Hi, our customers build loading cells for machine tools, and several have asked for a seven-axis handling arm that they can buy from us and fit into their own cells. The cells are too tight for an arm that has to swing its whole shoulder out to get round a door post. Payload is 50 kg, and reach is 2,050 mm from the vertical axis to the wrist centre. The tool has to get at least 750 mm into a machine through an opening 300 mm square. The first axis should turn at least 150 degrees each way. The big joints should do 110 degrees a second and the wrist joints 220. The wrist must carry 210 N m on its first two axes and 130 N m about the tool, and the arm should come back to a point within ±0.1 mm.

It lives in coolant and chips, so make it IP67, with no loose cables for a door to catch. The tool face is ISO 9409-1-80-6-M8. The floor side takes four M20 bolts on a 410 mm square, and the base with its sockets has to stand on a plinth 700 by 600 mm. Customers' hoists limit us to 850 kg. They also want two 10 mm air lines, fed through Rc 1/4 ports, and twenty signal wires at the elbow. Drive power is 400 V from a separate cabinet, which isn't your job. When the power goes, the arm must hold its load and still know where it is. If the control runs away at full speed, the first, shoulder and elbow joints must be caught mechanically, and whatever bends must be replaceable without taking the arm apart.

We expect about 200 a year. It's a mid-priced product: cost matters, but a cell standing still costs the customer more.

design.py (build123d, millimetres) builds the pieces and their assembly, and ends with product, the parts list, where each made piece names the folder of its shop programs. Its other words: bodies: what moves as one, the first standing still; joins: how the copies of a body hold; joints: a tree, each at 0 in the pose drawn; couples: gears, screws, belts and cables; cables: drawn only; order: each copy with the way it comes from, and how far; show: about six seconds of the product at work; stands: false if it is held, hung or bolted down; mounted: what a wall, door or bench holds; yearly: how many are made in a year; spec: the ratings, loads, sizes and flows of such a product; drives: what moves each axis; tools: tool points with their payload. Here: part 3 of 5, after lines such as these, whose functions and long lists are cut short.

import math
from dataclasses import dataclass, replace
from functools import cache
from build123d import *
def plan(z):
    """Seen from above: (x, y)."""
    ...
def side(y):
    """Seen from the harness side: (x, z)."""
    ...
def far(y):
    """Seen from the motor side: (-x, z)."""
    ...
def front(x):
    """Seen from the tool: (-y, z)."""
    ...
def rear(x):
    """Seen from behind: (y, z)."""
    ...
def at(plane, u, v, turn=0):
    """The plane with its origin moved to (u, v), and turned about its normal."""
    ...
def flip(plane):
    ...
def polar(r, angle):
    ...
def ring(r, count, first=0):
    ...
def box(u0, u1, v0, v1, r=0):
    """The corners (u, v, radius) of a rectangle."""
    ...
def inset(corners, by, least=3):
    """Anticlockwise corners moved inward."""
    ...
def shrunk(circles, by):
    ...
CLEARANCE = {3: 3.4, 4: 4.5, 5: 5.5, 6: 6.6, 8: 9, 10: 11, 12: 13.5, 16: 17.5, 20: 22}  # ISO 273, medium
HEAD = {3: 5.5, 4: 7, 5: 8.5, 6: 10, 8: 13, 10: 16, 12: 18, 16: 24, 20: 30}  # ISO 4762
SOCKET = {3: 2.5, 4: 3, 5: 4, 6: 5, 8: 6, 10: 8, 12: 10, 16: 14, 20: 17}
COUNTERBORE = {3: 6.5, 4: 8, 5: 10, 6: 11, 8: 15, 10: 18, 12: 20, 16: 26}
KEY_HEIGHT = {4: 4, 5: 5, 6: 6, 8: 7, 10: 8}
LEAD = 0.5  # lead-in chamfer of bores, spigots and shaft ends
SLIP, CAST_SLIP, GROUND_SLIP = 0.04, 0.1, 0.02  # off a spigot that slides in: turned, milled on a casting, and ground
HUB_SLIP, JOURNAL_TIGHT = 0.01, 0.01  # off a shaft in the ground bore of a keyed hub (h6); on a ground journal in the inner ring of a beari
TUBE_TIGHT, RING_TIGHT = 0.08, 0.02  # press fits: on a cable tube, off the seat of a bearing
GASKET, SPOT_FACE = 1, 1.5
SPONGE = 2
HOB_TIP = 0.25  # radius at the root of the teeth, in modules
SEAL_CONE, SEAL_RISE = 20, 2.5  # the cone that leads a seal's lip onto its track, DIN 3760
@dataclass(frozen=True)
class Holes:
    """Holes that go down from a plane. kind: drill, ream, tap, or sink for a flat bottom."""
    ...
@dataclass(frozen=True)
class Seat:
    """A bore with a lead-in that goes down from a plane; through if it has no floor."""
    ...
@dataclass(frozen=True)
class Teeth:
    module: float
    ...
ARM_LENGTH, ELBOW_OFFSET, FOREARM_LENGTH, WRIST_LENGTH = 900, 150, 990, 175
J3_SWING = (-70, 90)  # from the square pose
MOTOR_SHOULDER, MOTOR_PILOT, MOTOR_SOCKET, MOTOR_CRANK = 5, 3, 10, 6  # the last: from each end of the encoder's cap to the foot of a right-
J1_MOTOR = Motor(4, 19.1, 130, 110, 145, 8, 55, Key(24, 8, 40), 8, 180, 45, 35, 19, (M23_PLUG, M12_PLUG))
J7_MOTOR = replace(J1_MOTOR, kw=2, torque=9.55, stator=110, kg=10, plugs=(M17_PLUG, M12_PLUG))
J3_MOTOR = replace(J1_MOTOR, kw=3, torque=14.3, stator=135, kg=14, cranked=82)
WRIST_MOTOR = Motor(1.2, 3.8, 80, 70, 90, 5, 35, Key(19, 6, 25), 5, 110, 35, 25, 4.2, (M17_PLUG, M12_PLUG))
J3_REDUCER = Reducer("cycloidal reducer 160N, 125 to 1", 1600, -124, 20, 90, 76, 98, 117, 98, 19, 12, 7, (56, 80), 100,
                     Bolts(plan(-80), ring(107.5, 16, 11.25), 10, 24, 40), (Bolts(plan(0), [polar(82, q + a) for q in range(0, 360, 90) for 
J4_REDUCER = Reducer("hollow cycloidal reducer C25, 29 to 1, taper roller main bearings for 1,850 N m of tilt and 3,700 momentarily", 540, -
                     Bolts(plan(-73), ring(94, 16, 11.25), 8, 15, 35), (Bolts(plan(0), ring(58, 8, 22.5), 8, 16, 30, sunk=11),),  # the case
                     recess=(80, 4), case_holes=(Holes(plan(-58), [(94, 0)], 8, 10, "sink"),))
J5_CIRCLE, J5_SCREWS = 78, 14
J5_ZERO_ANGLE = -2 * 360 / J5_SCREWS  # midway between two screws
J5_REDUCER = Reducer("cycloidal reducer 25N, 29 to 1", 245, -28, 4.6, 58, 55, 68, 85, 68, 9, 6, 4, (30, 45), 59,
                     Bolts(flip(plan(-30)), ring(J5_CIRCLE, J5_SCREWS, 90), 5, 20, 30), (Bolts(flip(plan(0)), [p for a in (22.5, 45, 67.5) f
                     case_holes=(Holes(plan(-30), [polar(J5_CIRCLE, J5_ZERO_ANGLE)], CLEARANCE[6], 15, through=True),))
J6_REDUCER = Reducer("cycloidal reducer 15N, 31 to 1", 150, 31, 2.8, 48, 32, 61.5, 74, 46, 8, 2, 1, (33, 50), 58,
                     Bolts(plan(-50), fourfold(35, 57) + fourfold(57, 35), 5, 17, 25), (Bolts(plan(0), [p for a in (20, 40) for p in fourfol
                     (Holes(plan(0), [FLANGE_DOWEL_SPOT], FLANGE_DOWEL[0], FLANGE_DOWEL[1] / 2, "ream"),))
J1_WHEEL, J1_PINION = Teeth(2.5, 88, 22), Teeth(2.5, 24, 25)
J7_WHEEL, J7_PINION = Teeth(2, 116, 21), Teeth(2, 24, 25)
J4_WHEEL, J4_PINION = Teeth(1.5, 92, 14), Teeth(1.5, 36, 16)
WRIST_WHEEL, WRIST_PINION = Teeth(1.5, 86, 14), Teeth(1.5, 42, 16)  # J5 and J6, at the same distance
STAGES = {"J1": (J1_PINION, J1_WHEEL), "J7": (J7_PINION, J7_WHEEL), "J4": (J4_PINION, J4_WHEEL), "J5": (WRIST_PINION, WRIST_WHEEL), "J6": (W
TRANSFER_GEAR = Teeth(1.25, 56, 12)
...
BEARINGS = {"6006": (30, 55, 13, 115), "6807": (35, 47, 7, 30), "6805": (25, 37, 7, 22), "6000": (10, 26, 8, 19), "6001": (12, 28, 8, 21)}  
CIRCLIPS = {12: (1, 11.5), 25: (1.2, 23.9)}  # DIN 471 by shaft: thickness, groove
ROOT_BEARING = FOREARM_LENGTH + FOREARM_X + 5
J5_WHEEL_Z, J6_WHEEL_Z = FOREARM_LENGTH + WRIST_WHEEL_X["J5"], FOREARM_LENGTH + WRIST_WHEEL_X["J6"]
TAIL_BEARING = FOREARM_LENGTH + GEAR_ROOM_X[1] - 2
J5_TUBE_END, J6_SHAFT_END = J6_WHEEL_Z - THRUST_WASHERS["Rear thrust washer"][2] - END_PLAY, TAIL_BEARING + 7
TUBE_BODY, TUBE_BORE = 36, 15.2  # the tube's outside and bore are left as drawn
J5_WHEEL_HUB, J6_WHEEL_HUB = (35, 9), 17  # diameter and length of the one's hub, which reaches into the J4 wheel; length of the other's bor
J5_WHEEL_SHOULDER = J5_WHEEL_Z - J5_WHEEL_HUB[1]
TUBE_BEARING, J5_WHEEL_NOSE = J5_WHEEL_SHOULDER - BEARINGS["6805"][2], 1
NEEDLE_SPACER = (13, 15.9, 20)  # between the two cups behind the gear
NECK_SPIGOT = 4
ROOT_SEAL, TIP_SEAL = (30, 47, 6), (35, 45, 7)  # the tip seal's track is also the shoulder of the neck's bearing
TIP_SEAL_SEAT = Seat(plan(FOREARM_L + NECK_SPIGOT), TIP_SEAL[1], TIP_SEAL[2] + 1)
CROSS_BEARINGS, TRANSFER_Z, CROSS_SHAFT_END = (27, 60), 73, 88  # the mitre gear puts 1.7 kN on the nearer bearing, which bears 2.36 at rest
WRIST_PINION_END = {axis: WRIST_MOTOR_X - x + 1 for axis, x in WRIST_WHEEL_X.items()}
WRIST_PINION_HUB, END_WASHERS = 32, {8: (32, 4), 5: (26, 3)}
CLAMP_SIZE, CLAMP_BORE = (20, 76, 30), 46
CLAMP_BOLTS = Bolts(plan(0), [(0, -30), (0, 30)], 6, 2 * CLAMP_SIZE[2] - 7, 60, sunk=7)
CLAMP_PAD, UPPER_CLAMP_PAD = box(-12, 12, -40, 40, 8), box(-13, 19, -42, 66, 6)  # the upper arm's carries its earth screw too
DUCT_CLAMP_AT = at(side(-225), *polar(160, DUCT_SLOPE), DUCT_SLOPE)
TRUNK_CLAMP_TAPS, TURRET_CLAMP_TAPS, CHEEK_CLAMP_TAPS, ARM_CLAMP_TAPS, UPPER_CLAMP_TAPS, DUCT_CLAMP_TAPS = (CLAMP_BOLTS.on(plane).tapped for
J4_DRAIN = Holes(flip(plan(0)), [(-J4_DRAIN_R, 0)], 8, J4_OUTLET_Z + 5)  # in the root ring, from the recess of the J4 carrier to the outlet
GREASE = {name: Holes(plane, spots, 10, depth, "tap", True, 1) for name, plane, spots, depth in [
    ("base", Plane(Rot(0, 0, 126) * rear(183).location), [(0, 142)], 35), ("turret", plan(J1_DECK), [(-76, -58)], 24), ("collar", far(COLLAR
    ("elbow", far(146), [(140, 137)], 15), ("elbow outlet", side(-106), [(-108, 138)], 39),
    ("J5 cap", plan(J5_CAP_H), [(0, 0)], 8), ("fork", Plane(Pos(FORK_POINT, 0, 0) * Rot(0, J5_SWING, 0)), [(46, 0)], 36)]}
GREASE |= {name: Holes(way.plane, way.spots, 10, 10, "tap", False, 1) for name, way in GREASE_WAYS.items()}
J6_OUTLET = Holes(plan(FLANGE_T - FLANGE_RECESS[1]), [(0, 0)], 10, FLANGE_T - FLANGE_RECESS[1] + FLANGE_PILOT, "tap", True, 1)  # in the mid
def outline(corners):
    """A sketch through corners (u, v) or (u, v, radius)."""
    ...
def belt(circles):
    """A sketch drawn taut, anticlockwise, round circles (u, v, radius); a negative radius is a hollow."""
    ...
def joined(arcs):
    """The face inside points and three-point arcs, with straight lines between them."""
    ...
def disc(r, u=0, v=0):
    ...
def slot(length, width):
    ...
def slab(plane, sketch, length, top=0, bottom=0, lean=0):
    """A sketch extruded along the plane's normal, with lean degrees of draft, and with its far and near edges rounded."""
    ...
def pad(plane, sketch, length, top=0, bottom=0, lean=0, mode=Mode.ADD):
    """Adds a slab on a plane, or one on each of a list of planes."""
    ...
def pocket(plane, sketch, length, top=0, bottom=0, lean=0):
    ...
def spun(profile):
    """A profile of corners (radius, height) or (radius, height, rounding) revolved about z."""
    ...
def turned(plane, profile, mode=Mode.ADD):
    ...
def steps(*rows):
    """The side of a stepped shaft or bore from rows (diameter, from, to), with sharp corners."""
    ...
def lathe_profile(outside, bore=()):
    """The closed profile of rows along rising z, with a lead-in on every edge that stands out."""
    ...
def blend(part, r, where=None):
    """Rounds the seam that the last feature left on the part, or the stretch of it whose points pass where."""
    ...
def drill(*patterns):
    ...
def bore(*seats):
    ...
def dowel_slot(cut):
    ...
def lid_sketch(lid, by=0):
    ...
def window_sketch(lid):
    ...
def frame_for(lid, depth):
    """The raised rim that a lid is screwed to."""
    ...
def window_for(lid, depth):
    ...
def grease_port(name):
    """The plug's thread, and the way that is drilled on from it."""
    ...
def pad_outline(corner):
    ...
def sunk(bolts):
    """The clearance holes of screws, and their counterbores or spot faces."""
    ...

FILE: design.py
# ---------------------------------------------------------------- Elbow

@cache
def elbow_casting():
    (x0, x1), (y0, y1), g1 = ELBOW_X, ELBOW_Y, GEAR_ROOM_X[1]
    axis = at(rear(0), 0, ELBOW_OFFSET)
    with BuildPart() as elbow:
        pad(rear(ELBOW_SHOULDER_X), outline(ELBOW_FRONT), ELBOW_STEP_X - ELBOW_SHOULDER_X, top=6)
        pad(rear(x0 + 3), outline(ELBOW_NOSE), ELBOW_SHOULDER_X - x0 - 3, bottom=6)
        pad(rear(g1 + 8), outline(ELBOW_BOX), x1 - g1 - 8)
        pad(side(66), outline(ELBOW_ROOF), 170, top=8, bottom=8)
        blend(elbow, 6)
        pocket(side(y0), disc(UPPER_R + 3.5), 200)  # room for the arm's head
        pocket(at(side(UPPER_Y[1] + 4), 0, 0, J3_SWING[0]), outline(box(-UPPER_R - 3, 0, -110, 10)), 60)
        turned(far(0), ELBOW_DRUM)
        blend(elbow, 5, lambda point: point.Y > y0 + 10)
        pad(far(ELBOW_RIB_Y[0]), outline(ELBOW_RIB), ELBOW_RIB_Y[1] - ELBOW_RIB_Y[0], top=4, bottom=4)
        pad(J4_CASE_SEAT.plane.offset(-14), disc(J4_REDUCER.rim + 3), 14)
        pad(ELBOW_ZERO.plane.offset(-24), belt([(*ELBOW_ZERO.spots[0], 10), (0, 56, 24)]), 24, top=2, bottom=5)
        pad(side(DUCT_FACE + 14), outline(inset(DUCT_FOOT, 1)), 14)
        pad(ELBOW_EYE.plane.offset(-14), outline(ELBOW_EYE_PAD), 14, top=2)
        pad(PAD_AT.offset(-16), pad_outline(6), 16)
        pad([at(plan(ELBOW_TOP - 17), x, 0, 90) for x in ELBOW_TOP_PADS], slot(110, 26), 17)
        blend(elbow, 4)
        frame_for(AIR_PLATE, 14)

        turned(axis, WRIST_GEAR_ROOM, Mode.SUBTRACT)
        for axis_name, spot in WRIST_MOTOR_SPOTS.items():
            tip = WRIST_WHEEL_X[axis_name] - 11
            pocket(axis.offset(tip), disc(WRIST_PINION.tip + 5, *spot), g1 - tip, bottom=5)
        window_for(REAR_LID, x1 - WRIST_MOTOR_X)
        pocket(rear(ELBOW_STEP_X + 10), outline(inset(ELBOW_BOX, ELBOW_WALL - 2, 8)), x1 - ELBOW_STEP_X - 28, top=5, bottom=5)
        pad(far(y0 + 1), disc(J3_REDUCER.case + 14), J3_MOTOR_Y - y0 + 1)
        turned(far(0), ELBOW_DRUM_ROOM, Mode.SUBTRACT)
        pocket(far(y0), disc(J3_REDUCER.case + 4), J3_FACE_Y - J3_CARRIER_SEAT.depth - y0)
        pocket(side(-140), outline(DUCT_WINDOW), 45)
        pocket(plan(ELBOW_WAY_Z[0]), outline(ELBOW_WAY), ELBOW_WAY_Z[1] - ELBOW_WAY_Z[0], top=3, bottom=3)
        pocket(rear(x0 + 14), outline(ELBOW_LOFT), 90, top=3, bottom=3)
        pocket(side(54), outline(ELBOW_ROOF_ROOM), 146, top=3, bottom=3)
        window_for(AIR_PLATE, 20)
        pad(at(ELBOW_EYE.plane.offset(-26), *ELBOW_EYE.spots[0]), disc(11), 18, bottom=3)
        bore(J3_CARRIER_SEAT, J3_MOTOR_SEAT, J4_CASE_SEAT, *WRIST_MOTOR_SEATS, TAIL_BEARING_SEAT)
    return elbow.part


ELBOW_HOLES = [J3_REDUCER.carrier_bolts[0].on(J3_AT).clear, J3_MOTOR.bolts.on(J3_MOTOR_AT).tapped, ELBOW_CAP_BOLTS.on(ELBOW_CAP_AT).tapped, *J4_CASE_TAPS,
               *[WRIST_MOTOR.bolts.on(plane).tapped for plane in WRIST_MOTOR_AT.values()], REAR_LID.bolts.tapped, AIR_PLATE.bolts.tapped, DUCT_BOLTS.tapped, PAD_TAPS,
               ELBOW_EYE, ELBOW_TOP_HOLES, ELBOW_FRONT_HOLE, ELBOW_ZERO, ELBOW_J3_ZERO, ELBOW_DOWEL_HOLES, TAIL_RELIEF, GREASE["elbow"], GREASE["elbow outlet"], *grease_port("J3 inlet")]


def make_elbow_housing():
    with BuildPart() as elbow:
        add(elbow_casting())
        drill(*ELBOW_HOLES)
    return elbow.part


def make_elbow_cap():
    with BuildPart() as cap:
        turned(plan(0), ELBOW_CAP)
        drill(*sunk(ELBOW_CAP_BOLTS))
    return cap.part


@cache
def side_duct_casting():
    spigot, inside, length = DUCT_SPIGOT
    face, lid = DUCT_FACE - GASKET, DUCT_LID.plane.origin.Y
    with BuildPart() as duct:
        turned(side(0), DUCT_CONE)
        pad(side(DUCT_INNER - 1), belt(DUCT_LID.outline), DUCT_INNER - 1 - lid)
        blend(duct, 6)
        pad(side(face - 4), outline(DUCT_HEAD), 103, top=16)
        blend(duct, 3)
        pad(side(face - 99), outline(DUCT_RIB), 14, top=4, lean=12)
        pad(side(face), outline(DUCT_FOOT), DUCT_BOLTS.grip)
        turned(far(DUCT_INNER), lathe_profile([(spigot, -2, length)]))

        pocket(side(DUCT_INNER - 9), belt(shrunk(DUCT_LID.outline, 8)), DUCT_INNER - 9 - lid - 16, top=5, bottom=4)  # the rooms inside
        turned(side(0), [(0, 220), (DUCT_R - 9, 220, 3), (66, 274), (0, 274)], Mode.SUBTRACT)
        window_for(DUCT_LID, 20)
        pocket(side(face), outline(DUCT_WINDOW), 99, top=10)
        pocket(side(DUCT_INNER + length), disc(inside / 2), length + 14)
        pad(DUCT_CLAMP_AT.offset(-7), outline(CLAMP_PAD), 7)
    return duct.part


SIDE_DUCT_HOLES = [*sunk(DUCT_BOLTS), DUCT_LID.bolts.tapped, DUCT_CLAMP_TAPS, DUCT_DOWEL_HOLES]


def make_side_duct():
    with BuildPart() as duct:
        add(side_duct_casting())
        drill(*SIDE_DUCT_HOLES)
        dowel_slot(DUCT_DOWEL_SLOT)
    return duct.part


# ---------------------------------------------------------------- Forearm and wrist castings

FOREARM_ROOM = [(0, -10), (38, -10), (38, 14, 6), (51, 26, 8), (49, 78, 20), *[(r - FOREARM_WALL, z, 30) for r, z, _ in FOREARM_TUBE[3:6]],
                (34, FOREARM_L - 34, 6), (19.5, FOREARM_L - 14, 6), (19.5, FOREARM_L + 10), (0, FOREARM_L + 10)]


@cache
def forearm_casting():
    root, tip = FOREARM_FLANGES
    with BuildPart() as arm:
        turned(plan(0), [(0, 0), (ROOT_RING_R, 0), (ROOT_RING_R, root, 1), *FOREARM_TUBE, (0, FOREARM_TUBE[-1][1])])
        pad(plan(FOREARM_L - tip), outline(WRIST_SQUARE), tip, bottom=2)
        blend(arm, 5)
        for corners in FOREARM_PADS:
            pad(rear(-FOREARM_PAD_Y), outline(corners), 2 * FOREARM_PAD_Y, top=1, bottom=1)
            blend(arm, 2)
        turned(plan(0), lathe_profile([(FOREARM_PILOT - CAST_SLIP, -ROOT_PILOT, 2)]))
        turned(plan(FOREARM_L), lathe_profile([(NECK_SEAT.d - CAST_SLIP, -2, NECK_SPIGOT)]))
        turned(plan(0), FOREARM_ROOM, Mode.SUBTRACT)
        bore(TIP_SEAL_SEAT)
    return arm.part


FOREARM_HOLES = [FOREARM_BOLTS.clear, Holes(plan(FOREARM_L), WRIST_BOLTS.spots, CLEARANCE[WRIST_BOLTS.d], FOREARM_FLANGES[1], through=True),
                 *[Holes(plane, FOREARM_PAD_SPOTS, 5, 6, "tap") for plane in (rear(FOREARM_PAD_Y), front(-FOREARM_PAD_Y))]]


def make_forearm():
    with BuildPart() as arm:
        add(forearm_casting())
        drill(*FOREARM_HOLES, FOREARM_DOWEL_HOLES, TIP_DOWEL_HOLES)
        dowel_slot(FOREARM_DOWEL_SLOT)
    return arm.part

@cache
def neck_casting():
    with BuildPart() as neck:
        turned(rear(0), NECK)
        turned(far(0), NECK_HEAD)
        blend(neck, NECK_BLEND)
        pad(at(side(NECK_RIB_Y), 84, 0), slot(50, 18), 2 * NECK_RIB_Y, top=4, bottom=4)  # a rib on each side, the near one grooved
        blend(neck, 2.5)
        pocket(at(side(3 - NECK_RIB_Y), 86, 0), slot(32, 6), 5)
        pad(rear(NECK_FLANGE_X), outline(WRIST_SQUARE), WRIST_REAR - NECK_FLANGE_X, bottom=3)

        turned(far(0), NECK_ROOM, Mode.SUBTRACT)
        pocket(rear(J5_BEVEL_PINION.front), disc(J5_BEVEL_PINION.teeth.tip + 1.2), NECK_BEARING_X - NECK_SHOULDER.depth - J5_BEVEL_PINION.front, bottom=3)
        bore(NECK_SHOULDER, NECK_SEAT, J5_CARRIER_SEAT, TRUNNION_SEAT)
    return neck.part


NECK_HOLES = [WRIST_BOLTS.tapped, J5_REDUCER.carrier_bolts[0].on(J5_AT).tapped, NECK_ZERO]


def make_wrist_neck():
    with BuildPart() as neck:
        add(neck_casting())
        drill(*NECK_HOLES, NECK_DOWEL_HOLES)
        dowel_slot(NECK_DOWEL_SLOT)
    return neck.part


@cache
def fork_casting():
    (y0, y1, y2), (across, along) = FORK_Y, polar(1, 180 - J5_SWING)
    corner = FORK_POINT - FORK_H * across / along
    with BuildPart() as fork:
        pad(side(y2), belt([(0, 0, FORK_R), (FORK_X + 6, FORK_H - 6, 6), (FORK_X + 6, 6 - FORK_H, 6)]), y2 - y1)
        pad(side(y1), outline([(FORK_X, -FORK_H, 6), (corner, -FORK_H, 4), (FORK_POINT, 0), (corner, FORK_H, 4), (FORK_X, FORK_H, 6)]), y1 - y0 + 15.5)
        pocket(side(y1), disc(NECK_HEAD[-2][0] + 2), HEAD_RELIEF)
        pocket(side(y1), disc(HEAD_R + 2), y1 - y0)
        pad(side(y0), belt(OVAL_COVER.outline) - outline(box(-140, FORK_X + 2, -FORK_H, FORK_H)), 15.5)
        pad(OVAL_COVER.plane.offset(-24.5), belt(OVAL_COVER.outline), 24.5)

        window_for(OVAL_COVER, TRANSFER_FLOOR - OVAL_COVER.plane.origin.Y)  # the rooms inside
        pocket(rear(FORK_X), disc(MITRE_ROOM[0]), MITRE_ROOM[1], top=8)
        pocket(CARTRIDGE_AT[1].offset(-CARTRIDGE_BORES[1].depth - 20), disc(MITRE.teeth.tip + 1), 20)
        bore(J5_CASE_SEAT, J6_CASE_SEAT, *CARTRIDGE_SEATS, *CARTRIDGE_BORES)
    return fork.part


FORK_TAPS = [J5_REDUCER.case_bolts.on(J5_AT).tapped, J6_REDUCER.case_bolts.on(J6_AT).tapped, OVAL_COVER.bolts.tapped, *[CARTRIDGE_BOLTS.on(plane).tapped for plane in CARTRIDGE_AT]]


def make_wrist_fork():
    with BuildPart() as fork:
        add(fork_casting())
        drill(*FORK_TAPS, FORK_J5_ZERO, FORK_J6_ZERO, GREASE["fork"])
    return fork.part


# ---------------------------------------------------------------- Bought parts as their data sheets draw them

SMALL_CLIP_T = 1  # ring thickness
SMALL_CLIP_LUG = 3.3  # height of the lugs, across the ring
SMALL_CLIP_B = 1.8  # ring's width opposite the gap
SMALL_CLIP_HOLE = 1.7  # plier holes
SMALL_CLIP_WIDE = 3.4  # width of a lug, along the ring
SMALL_CLIP_GROOVE = 11.5  # groove diameter
SMALL_CLIP_GAP = 3.3  # gap between the lugs, fitted


def make_small_clip_ring():
    inner = SMALL_CLIP_GROOVE / 2  # it sits on the groove's floor
    across = SMALL_CLIP_GAP / 2 + SMALL_CLIP_WIDE / 2  # from the middle to a plier hole
    with BuildPart() as ring:
        with BuildSketch() as flat:
            with Locations((0, 0.2 * SMALL_CLIP_B)):
                Circle(inner + 0.8 * SMALL_CLIP_B)  # off centre: the ring thins towards its lugs
            with Locations((-across, -0.6 * inner), (across, -0.6 * inner)):
                Rectangle(SMALL_CLIP_WIDE, inner + SMALL_CLIP_LUG, align=(Align.CENTER, Align.MAX))
            Circle(inner + SMALL_CLIP_LUG, mode=Mode.INTERSECT)
            Circle(inner, mode=Mode.SUBTRACT)
            Rectangle(SMALL_CLIP_GAP, inner + 2 * SMALL_CLIP_LUG, align=(Align.CENTER, Align.MAX), mode=Mode.SUBTRACT)
            fillet(flat.vertices(), 0.15 * SMALL_CLIP_B)
            down = math.sqrt((inner + SMALL_CLIP_LUG - SMALL_CLIP_HOLE) ** 2 - across**2)
            with Locations((-across, -down), (across, -down)):
                Circle(SMALL_CLIP_HOLE / 2, mode=Mode.SUBTRACT)  # for the pliers
        extrude(amount=SMALL_CLIP_T)
    return ring.part


TUBE_CLIP_T = 1.2  # ring thickness
TUBE_CLIP_LUG = 4.4  # height of the lugs, across the ring
TUBE_CLIP_B = 3  # ring's width opposite the gap
TUBE_CLIP_HOLE = 2  # plier holes
TUBE_CLIP_WIDE = 4  # width of a lug, along the ring
TUBE_CLIP_GROOVE = 23.9  # groove diameter
TUBE_CLIP_GAP = 4.2  # gap between the lugs, fitted


def make_tube_clip_ring():
    inner = TUBE_CLIP_GROOVE / 2  # it sits on the groove's floor
    across = TUBE_CLIP_GAP / 2 + TUBE_CLIP_WIDE / 2  # from the middle to a plier hole
    with BuildPart() as ring:
        with BuildSketch() as flat:
            with Locations((0, 0.2 * TUBE_CLIP_B)):
                Circle(inner + 0.8 * TUBE_CLIP_B)  # off centre: the ring thins towards its lugs
            with Locations((-across, -0.6 * inner), (across, -0.6 * inner)):
                Rectangle(TUBE_CLIP_WIDE, inner + TUBE_CLIP_LUG, align=(Align.CENTER, Align.MAX))
            Circle(inner + TUBE_CLIP_LUG, mode=Mode.INTERSECT)
            Circle(inner, mode=Mode.SUBTRACT)
            Rectangle(TUBE_CLIP_GAP, inner + 2 * TUBE_CLIP_LUG, align=(Align.CENTER, Align.MAX), mode=Mode.SUBTRACT)
            fillet(flat.vertices(), 0.15 * TUBE_CLIP_B)
            down = math.sqrt((inner + TUBE_CLIP_LUG - TUBE_CLIP_HOLE) ** 2 - across**2)
            with Locations((-across, -down), (across, -down)):
                Circle(TUBE_CLIP_HOLE / 2, mode=Mode.SUBTRACT)  # for the pliers
        extrude(amount=TUBE_CLIP_T)
    return ring.part


NEEDLE_BEARING_BORE = 12  # shaft diameter, inside the needles
NEEDLE_BEARING_OD = 16  # outside diameter, once pressed in
NEEDLE_BEARING_L = 10  # width
NEEDLE_BEARING_NEEDLE = 1.5  # needle diameter
NEEDLE_BEARING_N = 22  # needles
NEEDLE_BEARING_WALL = 0.5  # cup wall


def make_needle_bearing_cup():
    with BuildPart() as cup:
        Cylinder(NEEDLE_BEARING_OD / 2, NEEDLE_BEARING_L)
        fillet(cup.edges().filter_by(GeomType.CIRCLE), 0.8 * NEEDLE_BEARING_WALL)  # drawn and rolled over
        Cylinder(NEEDLE_BEARING_OD / 2 - NEEDLE_BEARING_WALL, NEEDLE_BEARING_L - 2 * NEEDLE_BEARING_WALL, mode=Mode.SUBTRACT)
        Cylinder(NEEDLE_BEARING_BORE / 2 + 0.2 * NEEDLE_BEARING_NEEDLE, NEEDLE_BEARING_L, mode=Mode.SUBTRACT)  # the lips keep the cage in
    return Pos(0, 0, NEEDLE_BEARING_L / 2) * cup.part


def make_needle_bearing_needles():
    middle, room = (NEEDLE_BEARING_BORE + NEEDLE_BEARING_NEEDLE) / 2, NEEDLE_BEARING_L - 2 * NEEDLE_BEARING_WALL
    with BuildPart() as needles:
        Cylinder(middle + 0.25 * NEEDLE_BEARING_NEEDLE, room - 0.2)  # the cage
        Cylinder(middle - 0.2 * NEEDLE_BEARING_NEEDLE, room, mode=Mode.SUBTRACT)
        with PolarLocations(middle, NEEDLE_BEARING_N):
            Cylinder(NEEDLE_BEARING_NEEDLE / 2 - 0.01, room - 0.4 * NEEDLE_BEARING_NEEDLE - 0.6)
    return Pos(0, 0, NEEDLE_BEARING_L / 2) * needles.part


PAD_SCREW_D = 8  # shoulder diameter, h8
PAD_SCREW_L = 10  # shoulder length, +0.25 / 0
PAD_SCREW_M = 6  # thread, major diameter
PAD_SCREW_B = 11  # thread length below the shoulder, neck included
PAD_SCREW_NECK = 4.58  # neck diameter between thread and shoulder
PAD_SCREW_NECKW = 2.6  # neck length, without thread
PAD_SCREW_HEAD = 13  # head diameter
PAD_SCREW_K = 5.5  # head height
PAD_SCREW_HEX = 4  # hexagon socket, across flats
PAD_SCREW_SOCKET = 3.3  # socket depth


def make_pad_screw():
    top = PAD_SCREW_L + PAD_SCREW_K
    with BuildPart() as screw:
        turned(plan(0), lathe_profile([(PAD_SCREW_M, -PAD_SCREW_B, -PAD_SCREW_NECKW), (PAD_SCREW_NECK, -PAD_SCREW_NECKW, 0), (PAD_SCREW_D, 0, PAD_SCREW_L), (PAD_SCREW_HEAD, PAD_SCREW_L, top)]))
        pocket(plan(top - PAD_SCREW_SOCKET), outline(ring(PAD_SCREW_HEX / math.sqrt(3), 6)), PAD_SCREW_SOCKET)
    return screw.part


# ---------------------------------------------------------------- Plates and gaskets

def plate(sketch, thickness, *patterns, windows=()):
    with BuildPart() as sheet:
        extrude(sketch, amount=thickness, dir=(0, 0, 1))
        for window in windows:
            extrude(window, amount=thickness, dir=(0, 0, 1), mode=Mode.SUBTRACT)
        drill(*[Holes(plan(thickness), spots, d, thickness, through=True) for spots, d in patterns])
    return sheet.part


def lid_plate(lid, *patterns, windows=()):
    return plate(lid_sketch(lid), lid.thickness, (lid.spots, CLEARANCE[lid.d]), *patterns, windows=windows)


def gasket(sketch, window, *bolts, thickness=GASKET):
    return plate(sketch, thickness, *[(b.spots, b.d + 0.3) for b in bolts], windows=[window])


def lid_gasket(lid):
    return gasket(lid_sketch(lid), window_sketch(lid), lid.bolts, thickness=SPONGE if lid.sponge else GASKET)


PANEL_EARTHS = EARTH_BOLT.spots + [(u, -v) for u, v in PANEL_BONDING_BOLT.spots]
PANEL_TAPS = [Holes(plan(PANEL.thickness), spots, d, PANEL.thickness, "tap", True, fine) for spots, d, fine in ((SOCKET_BOLTS.spots, 4, 0), (AIR_INLETS, *AIR_THREAD), (PANEL_EARTHS, EARTH_BOLT.d, 0))]
AIR_PLATE_TAPS = Holes(plan(AIR_PLATE.thickness), AIR_OUTLETS, AIR_THREAD[0], AIR_PLATE.thickness, "tap", True, AIR_THREAD[1])


def make_connector_panel():
    w, h = SOCKET_CUTOUT
    return lid_plate(PANEL, *[(taps.spots, taps.d) for taps in PANEL_TAPS], windows=[outline(box(y - w / 2, y + w / 2, SOCKET_Z - h / 2, SOCKET_Z + h / 2, 2)) for y in PANEL_SOCKETS])


def make_battery_plate():
    return lid_plate(BATTERY_PLATE)


def make_long_plate():
    return lid_plate(LONG_PLATE)


def make_gusset_plate():
    return lid_plate(GUSSET_PLATE)


def make_square_plate():
    return lid_plate(SQUARE_PLATE)


def make_rear_lid():
    return lid_plate(REAR_LID, ([(USER_SOCKET_AT[0] + u, USER_SOCKET_AT[1] + v) for u, v in USER_SOCKET_BOLTS.spots], CLEARANCE[USER_SOCKET_BOLTS.d]),
                     ([USER_SOCKET_AT], USER_NOSE.d + 0.5))


def make_air_plate():
    return lid_plate(AIR_PLATE, (AIR_OUTLETS, AIR_THREAD[0]))


def make_duct_lid():
    return lid_plate(DUCT_LID)


def make_oval_cover():
    return lid_plate(OVAL_COVER)


def make_panel_gasket():
    return lid_gasket(PANEL)


def make_battery_gasket():
    return lid_gasket(BATTERY_PLATE)


def make_long_gasket():
    return lid_gasket(LONG_PLATE)


def make_gusset_gasket():
    return lid_gasket(GUSSET_PLATE)


def make_square_gasket():
    return lid_gasket(SQUARE_PLATE)


def make_rear_gasket():
    return lid_gasket(REAR_LID)


def make_air_gasket():
    return lid_gasket(AIR_PLATE)


def make_duct_lid_gasket():
    return lid_gasket(DUCT_LID)


def make_oval_gasket():
    return lid_gasket(OVAL_COVER)


def make_box_foot_gasket():
    return gasket(outline(MOTOR_BOX), outline(DECK_OPENING), BOX_BOLTS)


def make_box_lid_gasket():
    return gasket(outline(MOTOR_BOX), outline(inset(MOTOR_BOX, 18, 14)), LID_BOLTS)


def make_drum_gasket():
    return gasket(belt(DRUM_FLANGE), disc(DRUM_WINDOW_R) + belt(shrunk(DRUM_LOBE, COVER_WALL)), DRUM_COVER_BOLTS)


def make_cheek_gasket():
    return gasket(belt(CHEEK), belt(shrunk(CHEEK_DOME, 14)), CHEEK_COVER_BOLTS)


def make_elbow_cap_gasket():
    return gasket(disc(ELBOW_CAP_R), disc(102), ELBOW_CAP_BOLTS)


def make_duct_foot_gasket():
    return gasket(outline(DUCT_FOOT), outline(DUCT_WINDOW), DUCT_BOLTS, ELBOW_DOWEL_HOLES)


def make_battery_board():
    (w, h), (u, v, peg) = BOARD_SIZE, CELL_PEG
    return plate(outline(box(-w / 2, w / 2, -h / 2, h / 2, 3)), BOARD_T, (BOARD_BOLTS.spots, 3.2), ([(-way * u, row + way * v) for row in CELL_ROWS for way in (1, -1)], peg))


# ---------------------------------------------------------------- Turned pieces: rows of (diameter, from, to), outside and bore

def tube_rows(inside, end, pressed, sealed, length):
    return [(end + TUBE_TIGHT, 0, pressed), (end + 2, pressed, length - sealed), (end, length - sealed, length)], [(inside, 0, length)]


def wheel_rows(teeth, sleeve, seat=0):
    """Its bore is the sleeve's, or the seat of a bearing."""
    inside, head, _, bolts = sleeve
    top = teeth.width - WHEEL_PILOT
    return [(2 * teeth.tip, -WHEEL_PILOT, top)], [(head, -WHEEL_PILOT, 0), (seat or inside, 0, bolts.grip), (head + 4, bolts.grip, top)]


def sleeve_rows(track):
    return [(track, 0, TRACK_L)], [(track - 2 * SLEEVE_WALL, 0, TRACK_L)]


def pinion_rows(teeth, hub, end, motor):
    return [(hub, MOTOR_SHOULDER, end - teeth.width), (2 * teeth.tip, end - teeth.width, end)], [(motor.key.shaft, MOTOR_SHOULDER, end)]


ROOT_BEARING_SEAT = FOREARM_LENGTH + J4_FACE_X - ROOT_BEARING - BEARINGS["6006"][2] - 1
NECK_BEARING_END = NECK_BEARING_X + BEARINGS["6006"][2]
SLEEVE_L = WRIST_REAR - NECK_SPIGOT - NECK_BEARING_END - 0.1  # so that the flanges meet first
JOURNAL, NEEDLE_SEAT = BEARINGS["6006"][0] + JOURNAL_TIGHT, NEEDLE_BEARING_OD - RING_TIGHT  # both ground
NEEDLE_FLOORS = J5_BEVEL_PINION.front + 1 + 2 * NEEDLE_BEARING_L + NEEDLE_SPACER[2], J5_TUBE_END - NEEDLE_BEARING_L - 1
TIP_TRACK, ROOT_TRACK = (TIP_SEAL[0], NECK_BEARING_END, WRIST_REAR + 10), (ROOT_SEAL[0] - 0.02, ROOT_BEARING + 14, ROOT_BEARING + 28)  # hardened and ground
TUBE_TAIL, TAIL_JOURNAL = 28, TAIL_BEARING
TUBE_JOURNAL = (BEARINGS["6805"][0] + JOURNAL_TIGHT, TUBE_BEARING, J5_WHEEL_SHOULDER)  # ground
CROSS_SEAT, CROSS_SEAT_L = BEARINGS["6001"][1:3]
CROSS_JOURNAL_END, CARTRIDGE_STEP = CROSS_BEARINGS[1] + CROSS_SEAT_L, CARTRIDGE_NOSE[1] - CARTRIDGE[1]
TRANSFER_NOSE = CROSS_JOURNAL_END - TRANSFER_Z  # it bears on the inner ring alone
J1_STOP_COLLAR, BUFFER_COLLAR = J1_STOP[1] - BUFFER_RING[2], BUFFER[1] - BUFFER_RING[2]
ROWS = {
    "J1 cable tube": tube_rows(*J1_TUBE),
    "J7 cable tube": tube_rows(*J7_TUBE),
    "J1 centre wheel": wheel_rows(J1_WHEEL, J1_SLEEVE),
    "J7 centre wheel": wheel_rows(J7_WHEEL, J7_SLEEVE),
    "J4 wheel": wheel_rows(J4_WHEEL, J4_SLEEVE, BEARINGS["6805"][1]),
    "J5 wheel": ([(TUBE_TAIL, -J5_WHEEL_HUB[1], J5_WHEEL_NOSE - J5_WHEEL_HUB[1]), (J5_WHEEL_HUB[0], J5_WHEEL_NOSE - J5_WHEEL_HUB[1], 0), (2 * WRIST_WHEEL.tip, 0, WRIST_WHEEL.width)],
                 [(TUBE_KEY.shaft, -J5_WHEEL_HUB[1], WRIST_WHEEL.width)]),
    "J6 wheel": ([(2 * WRIST_WHEEL.tip, 0, WRIST_WHEEL.width), (22, WRIST_WHEEL.width, J6_WHEEL_HUB)], [(SMALL_KEY.shaft, 0, J6_WHEEL_HUB)]),
    "J1 pinion": pinion_rows(J1_PINION, BIG_PINION_HUB, BIG_PINION_END, J1_MOTOR),
    "J7 pinion": pinion_rows(J7_PINION, BIG_PINION_HUB, BIG_PINION_END, J7_MOTOR),
    **{f"{axis} pinion": pinion_rows(STAGES[axis][0], WRIST_PINION_HUB, end, WRIST_MOTOR) for axis, end in WRIST_PINION_END.items()},
    "Transfer gear": ([(15, TRANSFER_NOSE, TRANSFER_NOSE + 1), (22, TRANSFER_NOSE + 1, 0), (2 * TRANSFER_GEAR.tip, 0, TRANSFER_GEAR.width)], [(SMALL_KEY.shaft, TRANSFER_NOSE, TRANSFER_GEAR.width)]),
    "Large end washer": ([(END_WASHERS[8][0], 0, END_WASHERS[8][1])], [(CLEARANCE[8], 0, END_WASHERS[8][1])]),
    "Small end washer": ([(END_WASHERS[5][0], 0, END_WASHERS[5][1])], [(CLEARANCE[5], 0, END_WASHERS[5][1])]),
    "Buffer pin": ([(BUFFER_SEAT.d - SLIP, -BUFFER_SEAT.depth, BUFFER_COLLAR - BUFFER[3]), (BUFFER[0], BUFFER_COLLAR - BUFFER[3], BUFFER_COLLAR), (BUFFER[2], BUFFER_COLLAR, BUFFER[1])], []),
    "J1 stop": ([(J1_STOP_FLANGE[0], 0, J1_STOP_FLANGE[1]), (J1_STOP[0], J1_STOP_FLANGE[1], J1_STOP_COLLAR), (BUFFER_RING[0], J1_STOP_COLLAR, J1_STOP[1])], []),
    "Cheek sleeve": sleeve_rows(CHEEK_TRACK),
    "Duct sleeve": sleeve_rows(DUCT_TRACK),
    "Root ring": ([(2 * ROOT_RING_R, -ROOT_PILOT, ROOT_RING_L)],
                  [(2 * J4_REDUCER.carrier, -ROOT_PILOT, 0), (ROOT_SEAL[1], 0, ROOT_SEAL[2]), (42, ROOT_SEAL[2], ROOT_BEARING_SEAT),
                   (BEARINGS["6006"][1], ROOT_BEARING_SEAT, ROOT_RING_L - ROOT_PILOT - 1), (FOREARM_PILOT, ROOT_RING_L - ROOT_PILOT - 1, ROOT_RING_L)]),
    "J5 drive tube": ([J5_BEVEL_PINION.seat, (JOURNAL, NECK_BEARING_X, NECK_BEARING_END), TIP_TRACK, (TUBE_BODY, TIP_TRACK[2], ROOT_BEARING),
                       (JOURNAL, ROOT_BEARING, ROOT_TRACK[1]), ROOT_TRACK, (TUBE_TAIL, ROOT_TRACK[2], TUBE_BEARING), TUBE_JOURNAL, (TUBE_KEY.shaft - HUB_SLIP, J5_WHEEL_SHOULDER, J5_TUBE_END)],
                      [(NEEDLE_SEAT, J5_BEVEL_PINION.front, NEEDLE_FLOORS[0]), (TUBE_BORE, *NEEDLE_FLOORS), (NEEDLE_SEAT, NEEDLE_FLOORS[1], J5_TUBE_END)]),
    "J6 drive shaft": ([(*MITRE.seat[:2], TAIL_JOURNAL), (BEARINGS["6000"][0] + JOURNAL_TIGHT, TAIL_JOURNAL, J6_SHAFT_END)], []),
    "Needle spacer": ([(NEEDLE_SPACER[1], 0, NEEDLE_SPACER[2])], [(NEEDLE_SPACER[0], 0, NEEDLE_SPACER[2])]),
    "Bearing sleeve": ([(NECK_SEAT.d - 0.1, 0, SLEEVE_L)], [(49, 0, SLEEVE_L)]),

    "Bearing cartridge": ([(CARTRIDGE_NOSE[0] - 0.01, -CARTRIDGE[1], CARTRIDGE_STEP), (CARTRIDGE[0] - 0.01, CARTRIDGE_STEP, 0), (CARTRIDGE[2], 0, CARTRIDGE[3])],
                          [(CROSS_SEAT, -CARTRIDGE[1], CROSS_SEAT_L - CARTRIDGE[1]), (24, CROSS_SEAT_L - CARTRIDGE[1], CARTRIDGE[3] - CROSS_SEAT_L), (CROSS_SEAT, CARTRIDGE[3] - CROSS_SEAT_L, CARTRIDGE[3])]),
    "Cross shaft": ([MITRE.seat, (15.6, MITRE.back, CROSS_BEARINGS[0]), (BEARINGS["6001"][0] + JOURNAL_TIGHT, CROSS_BEARINGS[0], CROSS_JOURNAL_END),
                     (SMALL_KEY.shaft - HUB_SLIP, CROSS_JOURNAL_END, CROSS_SHAFT_END)], []),
    "Tool flange": ([(J6_REDUCER.recess[0] - SLIP, -FLANGE_PILOT, 0), (FLANGE_D - 0.02, 0, FLANGE_T)], [(0, -FLANGE_PILOT, FLANGE_T - FLANGE_RECESS[1]), (FLANGE_RECESS[0], FLANGE_T - FLANGE_RECESS[1], FLANGE_T)]),
    "J5 cap": ([(2 * J5_REDUCER.rim, 0, 5), (145, 5, J5_CAP_H)], [(2 * J5_REDUCER.tail, 0, J5_CAP_H - 8), (0, J5_CAP_H - 8, J5_CAP_H)]),
}
J5_CAP_BEVEL = 7
GROOVES = {"J5 drive tube": (25, J5_WHEEL_Z + WRIST_WHEEL.width), "J6 drive shaft": (12, J6_WHEEL_Z + J6_WHEEL_HUB), "Cross shaft": (12, TRANSFER_Z + TRANSFER_GEAR.width)}  # the circlip, and where it begins
KEYSEATS = {  # each shaft's key, and where the middles of its two keyseats stand: under the bevel gear and under the spur gear
    "J5 drive tube": (TUBE_KEY, J5_BEVEL_PINION.key_z, TUBE_KEY.beside(J5_WHEEL_SHOULDER, 1)),
    "J6 drive shaft": (SMALL_KEY, MITRE.key_z, SMALL_KEY.beside(J6_WHEEL_Z, 1)),
    "Cross shaft": (SMALL_KEY, MITRE.key_z, SMALL_KEY.beside(CROSS_JOURNAL_END, 1))}
SEAL_CONES = {  # the track's diameter, its end, which way that looks, and how far the cone rises
    "J1 cable tube": (J1_TUBE[1], J1_TUBE[4], 1, SEAL_RISE), "J7 cable tube": (J7_TUBE[1], J7_TUBE[4], 1, SEAL_RISE), "Cheek sleeve": (CHEEK_TRACK, TRACK_L, 1, SEAL_RISE), "Duct sleeve": (DUCT_TRACK, TRACK_L, 1, SEAL_RISE),
    "J5 drive tube": (ROOT_TRACK[0], ROOT_TRACK[2], 1, (ROOT_TRACK[0] - TUBE_TAIL) / 2), "Bearing cartridge": (CARTRIDGE[0] - 0.01, CARTRIDGE_STEP, -1, (CARTRIDGE[0] - CARTRIDGE_NOSE[0]) / 2)}
GEARS = {"J1 centre wheel": (J1_WHEEL, None), "J7 centre wheel": (J7_WHEEL, None), "J4 wheel": (J4_WHEEL, None), "J5 wheel": (WRIST_WHEEL, TUBE_KEY), "J6 wheel": (WRIST_WHEEL, SMALL_KEY),
         "J1 pinion": (J1_PINION, J1_MOTOR.key), "J7 pinion": (J7_PINION, J7_MOTOR.key), **{f"{axis} pinion": (STAGES[axis][0], WRIST_MOTOR.key) for axis in WRIST_PINION_END}, "Transfer gear": (TRANSFER_GEAR, SMALL_KEY)}
ROUND_HOLES = {"J1 centre wheel": [J1_SLEEVE[3].clear], "J7 centre wheel": [J7_SLEEVE[3].clear], "J4 wheel": [J4_SLEEVE[3].clear],
               "Root ring": [J4_REDUCER.carrier_bolts[0].clear, J4_REDUCER.carrier_bolts[0].counterbore, FOREARM_BOLTS.on(plan(ROOT_RING_L)).tapped, ROOT_DOWEL_HOLES, ROOT_ZERO, J4_DRAIN, *grease_port("J4 outlet")],
               "J1 stop": [J1_STOP_BOLTS.clear, J1_BUFFER_BOLT.tapped], "Buffer pin": [BUFFER_BOLT.tapped],
               "Bearing cartridge": [CARTRIDGE_BOLTS.clear], "Tool flange": [J6_REDUCER.carrier_bolts[0].clear, J6_REDUCER.carrier_bolts[0].counterbore, TOOL_HOLES, TOOL_DOWELS, J6_OUTLET],
               "J5 cap": [Holes(plan(5), J5_REDUCER.case_bolts.spots, CLEARANCE[5], 5, through=True), Holes(plan(5), [polar(J5_CIRCLE, 180 - J5_ZERO_ANGLE)], CLEARANCE[6], 5, through=True), GREASE["J5 cap"]]}


def profile_of(name, hub=None):
    """The turned profile; of a gear, its square-edged blank, or what lies inside the radius hub."""
    profile = lathe_profile(*ROWS[name])
    if name in GEARS:
        d, z0, z1 = max(ROWS[name][0])
        rim = [k for k, (r, _) in enumerate(profile) if r >= d / 2 - LEAD]
        profile[rim[0]:rim[-1] + 1] = [(hub or d / 2, z0), (hub or d / 2, z1)]
    if name in SEAL_CONES:
        d, z, way, rise = SEAL_CONES[name]
        edge = [k for k, (r, h) in enumerate(profile) if d / 2 - rise - 1e-6 <= r <= d / 2 and abs(h - z) <= LEAD]
        profile[edge[0]:edge[-1] + 1] = [(d / 2, z - way * rise / math.tan(math.radians(SEAL_CONE))), (d / 2 - rise, z)][::way]
    if name == "J1 stop":
        root = profile.index((J1_STOP[0] / 2, J1_STOP_FLANGE[1]))
        profile[root:root + 1] = [(J1_STOP[0] / 2 + J1_STOP_ROOT[0], J1_STOP_FLANGE[1]), (J1_STOP[0] / 2, J1_STOP_FLANGE[1] + J1_STOP_ROOT[1])]
    if name == "J5 cap":
        top = profile.index((72.5, J5_CAP_H - LEAD))
        profile[top:top + 2] = [(72.5, J5_CAP_H - J5_CAP_BEVEL), (72.5 - 2 * J5_CAP_BEVEL, J5_CAP_H)]
    return profile


def flank(teeth, r):
    """Half the angle that an involute tooth takes up at radius r."""
    def involute(radius):
        pressure = math.acos(min(1, teeth.r * math.cos(math.radians(20)) / radius))
        return math.tan(pressure) - pressure
    return math.degrees((math.pi * teeth.module - 2 * teeth.backlash) / (4 * teeth.r) + involute(teeth.r) - involute(r))


def root_fillet(teeth, normal):
    """Radius and half angle of the tooth where the hob's rounded tip cuts it, by the slope of that tip's normal."""
    m, slope, tip = teeth.module, math.radians(normal), HOB_TIP * teeth.module
    sunk = 1.25 * m - tip
    land = math.pi * m / 4 + teeth.backlash / 2 - sunk * math.tan(math.radians(20)) - tip / math.cos(math.radians(20))
    x, y = polar(sunk / math.sin(slope) + tip, normal)
    return math.hypot(x, teeth.r - y), 180 / teeth.count - math.degrees((land - sunk / math.tan(slope)) / teeth.r + math.atan2(x, teeth.r - y))


def gear_sketch(teeth):
    foot = [root_fillet(teeth, normal) for normal in (90, 36, 20)]
    half = [foot, [foot[-1], *[(r, flank(teeth, r)) for r in (teeth.r, teeth.tip)]]]
    arcs = []
    for turn in [360 * k / teeth.count for k in range(teeth.count)]:
        arcs += [[Vector(polar(r, turn - a)) for r, a in arc] for arc in half] + [[Vector(polar(r, turn + a)) for r, a in arc[::-1]] for arc in half[::-1]]
    return joined(arcs)


def keyway(key, z0, z1):
    pocket(plan(z0), outline(box(0, key.hub, -key.width / 2, key.width / 2)), z1 - z0)


def keyseat(key, z):
    pocket(key.floor(z), slot(key.length, key.width), key.shaft)


def round_piece(name):
    """Turned to its rows; then its keyway or keyseats, the circlip's groove, holes and teeth."""
    outside, _ = ROWS[name]
    teeth, hub = GEARS.get(name, (None, None))
    with BuildPart() as piece:
        revolve(Plane.XZ * outline(profile_of(name, teeth and teeth.r - 1.4 * teeth.module)), Axis.Z)
        if hub:
            keyway(hub, outside[0][1], outside[-1][2])
        if name in GROOVES:
            shaft, z = GROOVES[name]
            thickness, groove = CIRCLIPS[shaft]
            turned(plan(z), box(groove / 2, shaft, 0, thickness + 0.1), Mode.SUBTRACT)
        key, *places = KEYSEATS.get(name, [None])
        for z in places:
            keyseat(key, z)
        drill(*ROUND_HOLES.get(name, ()))
        if teeth:
            _, z0, z1 = max(outside)
            extrude(plan(z0) * gear_sketch(teeth).make_holes([disc(teeth.r - 1.4 * teeth.module).outer_wire()]), amount=z1 - z0, dir=(0, 0, 1))
    return piece.part


def make_j1_cable_tube():
    return round_piece("J1 cable tube")


def make_j7_cable_tube():
    return round_piece("J7 cable tube")


def make_j1_centre_wheel():
    return round_piece("J1 centre wheel")


def make_j7_centre_wheel():
    return round_piece("J7 centre wheel")


def make_j4_wheel():
    return round_piece("J4 wheel")


def make_j5_wheel():
    return round_piece("J5 wheel")


def make_j6_wheel():
    return round_piece("J6 wheel")


def make_j1_pinion():
    return round_piece("J1 pinion")


def make_j7_pinion():
    return round_piece("J7 pinion")


def make_j4_pinion():
    return round_piece("J4 pinion")


def make_j5_pinion():
    return round_piece("J5 pinion")


def make_j6_pinion():
    return round_piece("J6 pinion")


def make_transfer_gear():
    return round_piece("Transfer gear")


def make_large_end_washer():
    return round_piece("Large end washer")


def make_small_end_washer():
    return round_piece("Small end washer")


def make_buffer_pin():
    return round_piece("Buffer pin")


def make_j1_stop():
    d, _, flats = J1_STOP_FLANGE
    with BuildPart() as stop:
        add(round_piece("J1 stop"))
        pad(plan(0), outline(box(-flats / 2, flats / 2, -d, d)), J1_STOP[1], mode=Mode.INTERSECT)
    return stop.part


def make_cheek_sleeve():
    return round_piece("Cheek sleeve")


def make_duct_sleeve():
    return round_piece("Duct sleeve")


def make_needle_spacer():
    return round_piece("Needle spacer")


def make_root_ring():
    return round_piece("Root ring")


def make_j5_drive_tube():
    return round_piece("J5 drive tube")


def make_j6_drive_shaft():
    return round_piece("J6 drive shaft")


def make_bearing_sleeve():
    return round_piece("Bearing sleeve")


def make_bearing_cartridge():
    return round_piece("Bearing cartridge")


def make_cross_shaft():
    return round_piece("Cross shaft")


def make_tool_flange():
    with BuildPart() as flange:
        add(round_piece("Tool flange"))
        dowel_slot(FLANGE_DOWEL_SLOT)
    return flange.part


def make_j5_cap():
    return round_piece("J5 cap")


# ---------------------------------------------------------------- Stops and clamps

PAD_HOLES = [Holes(plan(PAD_SIZE[2]), PAD_SPOTS, PAD_SCREW_D + 0.5, PAD_SIZE[2], through=True), Holes(plan(PAD_SIZE[2]), PAD_SPOTS, PAD_SCREW_HEAD + 1, PAD_SIZE[2] - PAD_SCREW_L, "sink")]


def make_stop_pad():
    with BuildPart() as stop:
        pad(plan(0), pad_outline(PAD_CORNER), PAD_SIZE[2], top=PAD_EDGE)
        drill(*PAD_HOLES)
    return stop.part


def make_crush_tube():
    d, wall, length = CRUSH_TUBE
    with BuildPart() as tube:
        pad(at(rear(-length / 2), 0, CRUSH_H - d / 2), disc(d / 2) - disc(d / 2 - wall), length)
        split(bisect_by=Plane.XY)
        drill(*sunk(CRUSH_BOLTS))
    return tube.part


def clamp_sketch():
    _, width, height = CLAMP_SIZE
    return outline(box(-width / 2, width / 2, 0, height, 2)) - disc(CLAMP_BORE / 2, 0, height)


def make_harness_clamp():
    with BuildPart() as clamp:
        pad(rear(-CLAMP_SIZE[0] / 2), clamp_sketch(), CLAMP_SIZE[0])
        drill(*CLAMP_HOLES)
    return clamp.part


CLAMP_HOLES = [Holes(flip(plan(0)), CLAMP_BOLTS.spots, CLEARANCE[CLAMP_BOLTS.d], CLAMP_SIZE[2], through=True), Holes(flip(plan(0)), CLAMP_BOLTS.spots, COUNTERBORE[CLAMP_BOLTS.d], CLAMP_BOLTS.sunk, "sink")]



def motor_inside(motor):
    """Radius of the rotor, diameter of its journals, outer radius and width of its bearings."""
    return round(0.27 * motor.frame), motor.key.shaft + 6, round(0.23 * motor.frame), round(0.1 * motor.frame)


@cache
def make_motor_stator(motor):
    half, (rotor, journal, bearing, width) = motor.frame / 2, motor_inside(motor)
    corner = (motor.circle - HEAD[motor.screw] - 2) / math.sqrt(2) - half
    with BuildPart() as stator:
        pad(plan(-motor.bolts.grip), outline(box(-half, half, -half, half, 0.1 * motor.frame)), motor.bolts.grip)
        pad(plan(-motor.stator), outline([(half, -corner, 3), (half, corner, 3), (corner, half, 3), (-corner, half, 3), (-half, corner, 3), (-half, -corner, 3), (-corner, -half, 3), (corner, -half, 3)]), motor.stator - 1)
        turned(plan(0), lathe_profile([(motor.pilot - SLIP, -1, MOTOR_PILOT)]))
        turned(plan(0), [(0, -motor.stator)] + steps((journal + 0.4, -motor.stator, 4 - motor.stator), (2 * bearing, 4 - motor.stator, 4 + width - motor.stator),
               (2 * rotor + 1, 4 + width - motor.stator, -4 - width), (2 * bearing, -4 - width, -4), (journal + 0.4, -4, MOTOR_PILOT)) + [(0, MOTOR_PILOT)], Mode.SUBTRACT)
        drill(motor.bolts.clear)
    return stator.part


@cache
def make_motor_rotor(motor):
    rotor, journal, _, width = motor_inside(motor)
    disc_z, tail = -motor.stator - 12, round(0.6 * journal)
    with BuildPart() as shaft:
        turned(plan(0), lathe_profile([(tail, 10 - motor.length, disc_z), (0.6 * motor.frame, disc_z, disc_z + 4), (journal, disc_z + 4, 4 + width - motor.stator), (journal + 4, 4 + width - motor.stator, 12 + width - motor.stator),
                                       (2 * rotor, 12 + width - motor.stator, -12 - width), (journal + 4, -12 - width, -4 - width), (journal, -4 - width, MOTOR_SHOULDER), (motor.key.shaft - HUB_SLIP, MOTOR_SHOULDER, motor.shaft)]))
        keyseat(motor.key, motor.key_z)
        drill(motor.end_thread)
    return shaft.part


@cache
def make_motor_bearing(motor):
    _, journal, bearing, width = motor_inside(motor)
    return spun(lathe_profile([(2 * bearing, 0, width)], [(journal + 0.06, 0, width)]))


def motor_bearing_places(motor):
    return [Pos(0, 0, z) for z in (4 - motor.stator, -4 - motor_inside(motor)[3])]


def motor_sockets(motor, part):
    for plug, socket in motor.sockets_on(part):
        pad(socket.offset(-MOTOR_SOCKET - 5), disc(plug.size / 2), MOTOR_SOCKET + 5, top=0.5)
        if motor.cranked:
            r, height = plug.size / 2 + 1, motor.encoder - 2 * MOTOR_CRANK
            pad(socket.offset(-MOTOR_SOCKET - height), belt([(0, 0, r), (0.2 * motor.frame + r + 1 - motor.cranked, 0, r)]), height, bottom=3)


@cache
def make_motor_brake(motor):
    top, tail = -motor.stator, round(0.6 * motor_inside(motor)[1])
    with BuildPart() as brake:
        turned(plan(0), lathe_profile([(motor.brake_d, top - motor.brake, top)], [(tail + 2, top - motor.brake, top - 12.3), (0.6 * motor.frame + 2, top - 12.3, top)]))
        motor_sockets(motor, "brake")
    return brake.part


@cache
def make_motor_encoder(motor):
    top, end = -motor.stator - motor.brake, -motor.length
    with BuildPart() as encoder:
        turned(plan(0), [(0, end), (0.3 * motor.frame, end, 3), (0.3 * motor.frame, top), (0.2 * motor.frame, top), (0.2 * motor.frame, end + 7), (0, end + 7)])
        motor_sockets(motor, "encoder")
    return encoder.part


@cache
def make_motor_plug(plug, angled):
    """A plug with its coupling nut, as it sits on a socket whose mouth is z = 0."""
    nut, (reach, height, spout) = plug.thread.depth, plug.spout
    shell = [(plug.d - 3, 1, plug.top)] if angled else [(plug.d - 3, 1, plug.straight - 12), (spout, plug.straight - 12, plug.straight)]
    with BuildPart() as body:
        turned(plan(0), lathe_profile([(plug.d, -nut, 1), *shell], [(plug.size, -nut, 0), (0, 0, shell[-1][2])]))
        if angled:
            pad(at(rear(0), 0, height), disc(spout / 2), reach, top=1)
    return body.part


def input_collar(reducer, play):
    return box(reducer.bore - 1, reducer.bore + 3 + play, -reducer.length / 2 - 3 - play, -reducer.length / 2 + 3 + play)


def make_reducer_case(reducer):
    (f0, f1), (bearing, width, (upper, lower)), (groove, cord, z) = reducer.flange, reducer.main_bearings, reducer.o_ring
    with BuildPart() as case:
        turned(plan(0), lathe_profile([(2 * reducer.tail - SLIP, -reducer.length, -f1), (2 * reducer.rim, -f1, -f0), (2 * reducer.case - SLIP, -f0, -reducer.nose)],
                                      [(2 * bearing, -reducer.length, width - lower), (2 * reducer.core + 4, width - lower, -upper), (2 * bearing, -upper, width - upper - 1), (2 * max(bearing, reducer.carrier + 0.5), width - upper - 1, -reducer.nose)]))
        turned(plan(-z), box(groove / 2, reducer.rim, -0.7 * cord, 0.7 * cord), Mode.SUBTRACT)
        if reducer.cover:
            turned(plan(-reducer.length), lathe_profile([(2 * reducer.tail - SLIP, -reducer.cover, 1)], [(2 * reducer.bore + 0.1, -reducer.cover, -0.5), (2 * bearing, -0.5, 1)]))
            drill(Holes(plan(-reducer.length), reducer.carrier_bolts[0].spots, COUNTERBORE[reducer.carrier_bolts[0].d], reducer.cover, through=True))
        if reducer.flats:
            pad(plan(-reducer.length), outline(box(*[way * reducer.flats / 2 for way in (-1, 1, -1, 1)])), reducer.length, mode=Mode.INTERSECT)
        drill(Holes(plan(-f0), reducer.case_bolts.spots, CLEARANCE[reducer.case_bolts.d], f1 - f0, through=True), *reducer.case_holes)
    return case.part


def carrier_taps(reducer):
    return [bolts.tapped for bolts in reducer.carrier_bolts if bolts.plane.z_dir.Z > 0]


def make_reducer_carrier(reducer):
    _, width, (upper, lower) = reducer.main_bearings
    with BuildPart() as carrier:
        turned(plan(0), lathe_profile([(2 * reducer.core + 6, -reducer.length, -lower - 0.1), (2 * reducer.core, -lower - 0.1, width - upper + 0.1), (2 * reducer.carrier - SLIP, width - upper + 0.1, 0)],
                                      [(2 * reducer.bore + 0.1, -reducer.length, 0)]))
        turned(plan(0), input_collar(reducer, 0.05), Mode.SUBTRACT)
        if reducer.recess:
            bore(Seat(plan(0), *reducer.recess))
        drill(*carrier_taps(reducer), *reducer.dowels, *[holes for bolts in reducer.carrier_bolts if bolts.plane.z_dir.Z < 0 for holes in (bolts.clear, bolts.counterbore)])
    return carrier.part


def make_main_bearing(reducer):
    bearing, width, _ = reducer.main_bearings
    return spun(lathe_profile([(2 * bearing, 0, width)], [(2 * reducer.core + 0.06, 0, width)]))


def make_output_seal(reducer):
    """Its lip is drawn free, a little inside the carrier that it runs on."""
    r, rim, (low, high) = reducer.carrier, reducer.case - 1.5, (-reducer.nose, -reducer.lip)
    return spun([(r, low), (rim, low), (rim, high), (r, high), (r - 0.2 * min(rim - r, high - low), (low + high) / 2)])


def make_input_sleeve(reducer, sleeve):
    inside, head, face, bolts = sleeve
    rows = [(2 * reducer.bore, 8 - reducer.length, 2), (head - GROUND_SLIP, 2, face)] if face > 0 else [(head - GROUND_SLIP, face, -reducer.length - 0.3), (2 * reducer.bore, -reducer.length - 0.3, -8)]
    with BuildPart() as part:
        turned(plan(0), lathe_profile(rows, [(inside, rows[0][1], rows[-1][2])]))
        turned(plan(0), input_collar(reducer, 0))
        drill(sleeve_taps(sleeve))
    return part.part


def sleeve_face(sleeve):
    return plan(sleeve[2]) if sleeve[2] > 0 else flip(plan(sleeve[2]))


def sleeve_taps(sleeve):
    return replace(sleeve[3].on(sleeve_face(sleeve)).tapped, depth=sleeve[3].length - sleeve[3].grip + 1)


def make_input_gear(reducer, motor):
    """The sun shaft of a solid reducer, bored and keyed for the motor's shaft."""
    face = reducer.carrier_bolts[0].grip
    top, floor = face - MOTOR_SHOULDER - SUN_GAP, face - motor.shaft - 2
    with BuildPart() as gear:
        turned(plan(0), lathe_profile([(2 * reducer.bore, reducer.input_end, top)], [(0, reducer.input_end, floor), (motor.key.shaft, floor, top)]))
        turned(plan(0), input_collar(reducer, 0))
        keyway(motor.key, floor, top)
    return gear.part


def make_input_shaft(reducer, bevel, apex):
    """The sun shaft of a wrist reducer, whose keyed end carries a bevel gear with its apex at z = apex."""
    way, (d, end, shoulder) = round(math.copysign(1, apex)), bevel.seat
    rows = [(2 * reducer.bore, -8 if way < 0 else reducer.input_end, apex - way * shoulder), (d, apex - way * shoulder, apex - way * end)]
    with BuildPart() as shaft:
        turned(plan(0), lathe_profile(rows if way > 0 else [(d, z1, z0) for d, z0, z1 in rows[::-1]]))
        turned(plan(0), input_collar(reducer, 0))
        keyseat(bevel.key, apex - way * bevel.key_z)
    return shaft.part


# ---------------------------------------------------------------- Other bought parts

def make_bevel_gear(bevel):
    teeth, m = bevel.teeth, bevel.teeth.module
    cone = math.atan2(teeth.count, bevel.mate)
    distance = teeth.r / math.sin(cone)
    small = 1 - teeth.width / distance
    spur = Teeth(m, teeth.count / math.cos(cone), teeth.width)  # the same teeth on the back cone

    def heel(height, scale=1):
        return scale * (teeth.r + height * math.cos(cone)), scale * (distance * math.cos(cone) - height * math.sin(cone))

    half = [(h * m, (spur.r + h * m) * math.radians(flank(spur, spur.r + h * m)) - 0.04 * m) for h in (-1.6, -0.3, 0.4, 1)]
    points = [(height, way * across) for way, flank_points in ((-1, half), (1, half[::-1])) for height, across in flank_points]
    big, little = ([Vector(heel(height, scale)[0], scale * across, heel(height, scale)[1]) for height, across in points] for scale in (0.999, small))
    sides = [[big[k - 1], big[k], little[k], little[k - 1]] for k in range(len(big))]
    tooth = Solid(Shell([Face(Wire.make_polygon(corners)) for corners in (big, little, *sides)]))
    toe, rim, back = heel(-1.25 * m, small - 0.002), heel(-2 * m), bevel.back - SHIM
    with BuildPart() as gear:
        turned(plan(0), [(toe[0] - 0.6, bevel.front), toe, heel(-1.25 * m), rim, (bevel.hub / 2, rim[1]), (bevel.hub / 2, back), *steps((bevel.key.shaft, back, bevel.front))])
        keyway(bevel.key, bevel.front, back)
        add([Rot(0, 0, 360 * k / teeth.count) * tooth for k in range(teeth.count)])
        drill(bevel.set_hole)
    return gear.part


def shim_ring(bevel):
    return bevel.key.shaft + 0.05, bevel.shim, SHIM


@cache
def make_screw(d, length):
    with BuildPart() as screw:
        turned(plan(0), [(0, -length), (d / 2 - 0.6, -length), (d / 2, 0.6 - length), (d / 2, 0), (HEAD[d] / 2, 0), (HEAD[d] / 2, 0.9 * d), (HEAD[d] / 2 - 0.1 * d, d), (0, d)])
        pocket(plan(0.45 * d), outline(ring(SOCKET[d] / math.sqrt(3), 6)), d)
    return screw.part


@cache
def make_ring(inside, outside, width):
    return spun(box(inside / 2, outside / 2, 0, width))


def make_bearing_ring(size, outer):
    inside, outside, width, _ = BEARINGS[size]
    race = inside + 0.32 * (outside - inside)
    return spun(lathe_profile([(outside, 0, width)], [(race + 0.1, 0, width)])) if outer else make_ring(inside, race, width)


def make_lip_seal(shaft, outside, width, second_lip=False):
    """Its closed back is z = 0."""
    r, rim = shaft / 2, outside / 2
    return spun([(r + 1, 0), (rim, 0), (rim, width), (rim - 1.5, width), (rim - 1.5, 2), (r + 2.5, 2), (r + 2.5, width - 1), (r + 1, width - 1), (r, width - 2), *[(r + 1.2, 4), (r, 1.5)] * second_lip])


def make_o_ring(reducer):
    inside, cord, _ = reducer.o_ring
    with BuildPart() as seal:
        Torus((inside + cord) / 2, cord / 2)
    return seal.part


@cache
def make_key(key):
    return slab(plan(0), slot(key.length - 0.04, key.width - 0.02), KEY_HEIGHT[key.width])


def make_set_screw(d, length=SET_SCREW_L):
    with BuildPart() as screw:
        turned(plan(0), lathe_profile([(d, -length, 0)]))
        pocket(plan(-length / 3), outline(ring(d / 2 / math.sqrt(3), 6)), length / 3)
    return screw.part


def make_earth_terminal():
    thickness, reach = EARTH_TAG
    with BuildPart() as terminal:
        pad(plan(0), belt([(0, 0, 5), (reach - 14, 0, 2.4)]) - disc(2.65), thickness)
        pad(at(rear(reach - 14), 0, 3), disc(3), 14)
    return terminal.part


USER_SOCKET_TAPS = Holes(plan(0), USER_SOCKET_BOLTS.spots, USER_SOCKET_BOLTS.d, 7, "tap")
USER_NOSE_L = USER_NOSE.plane.origin.Z
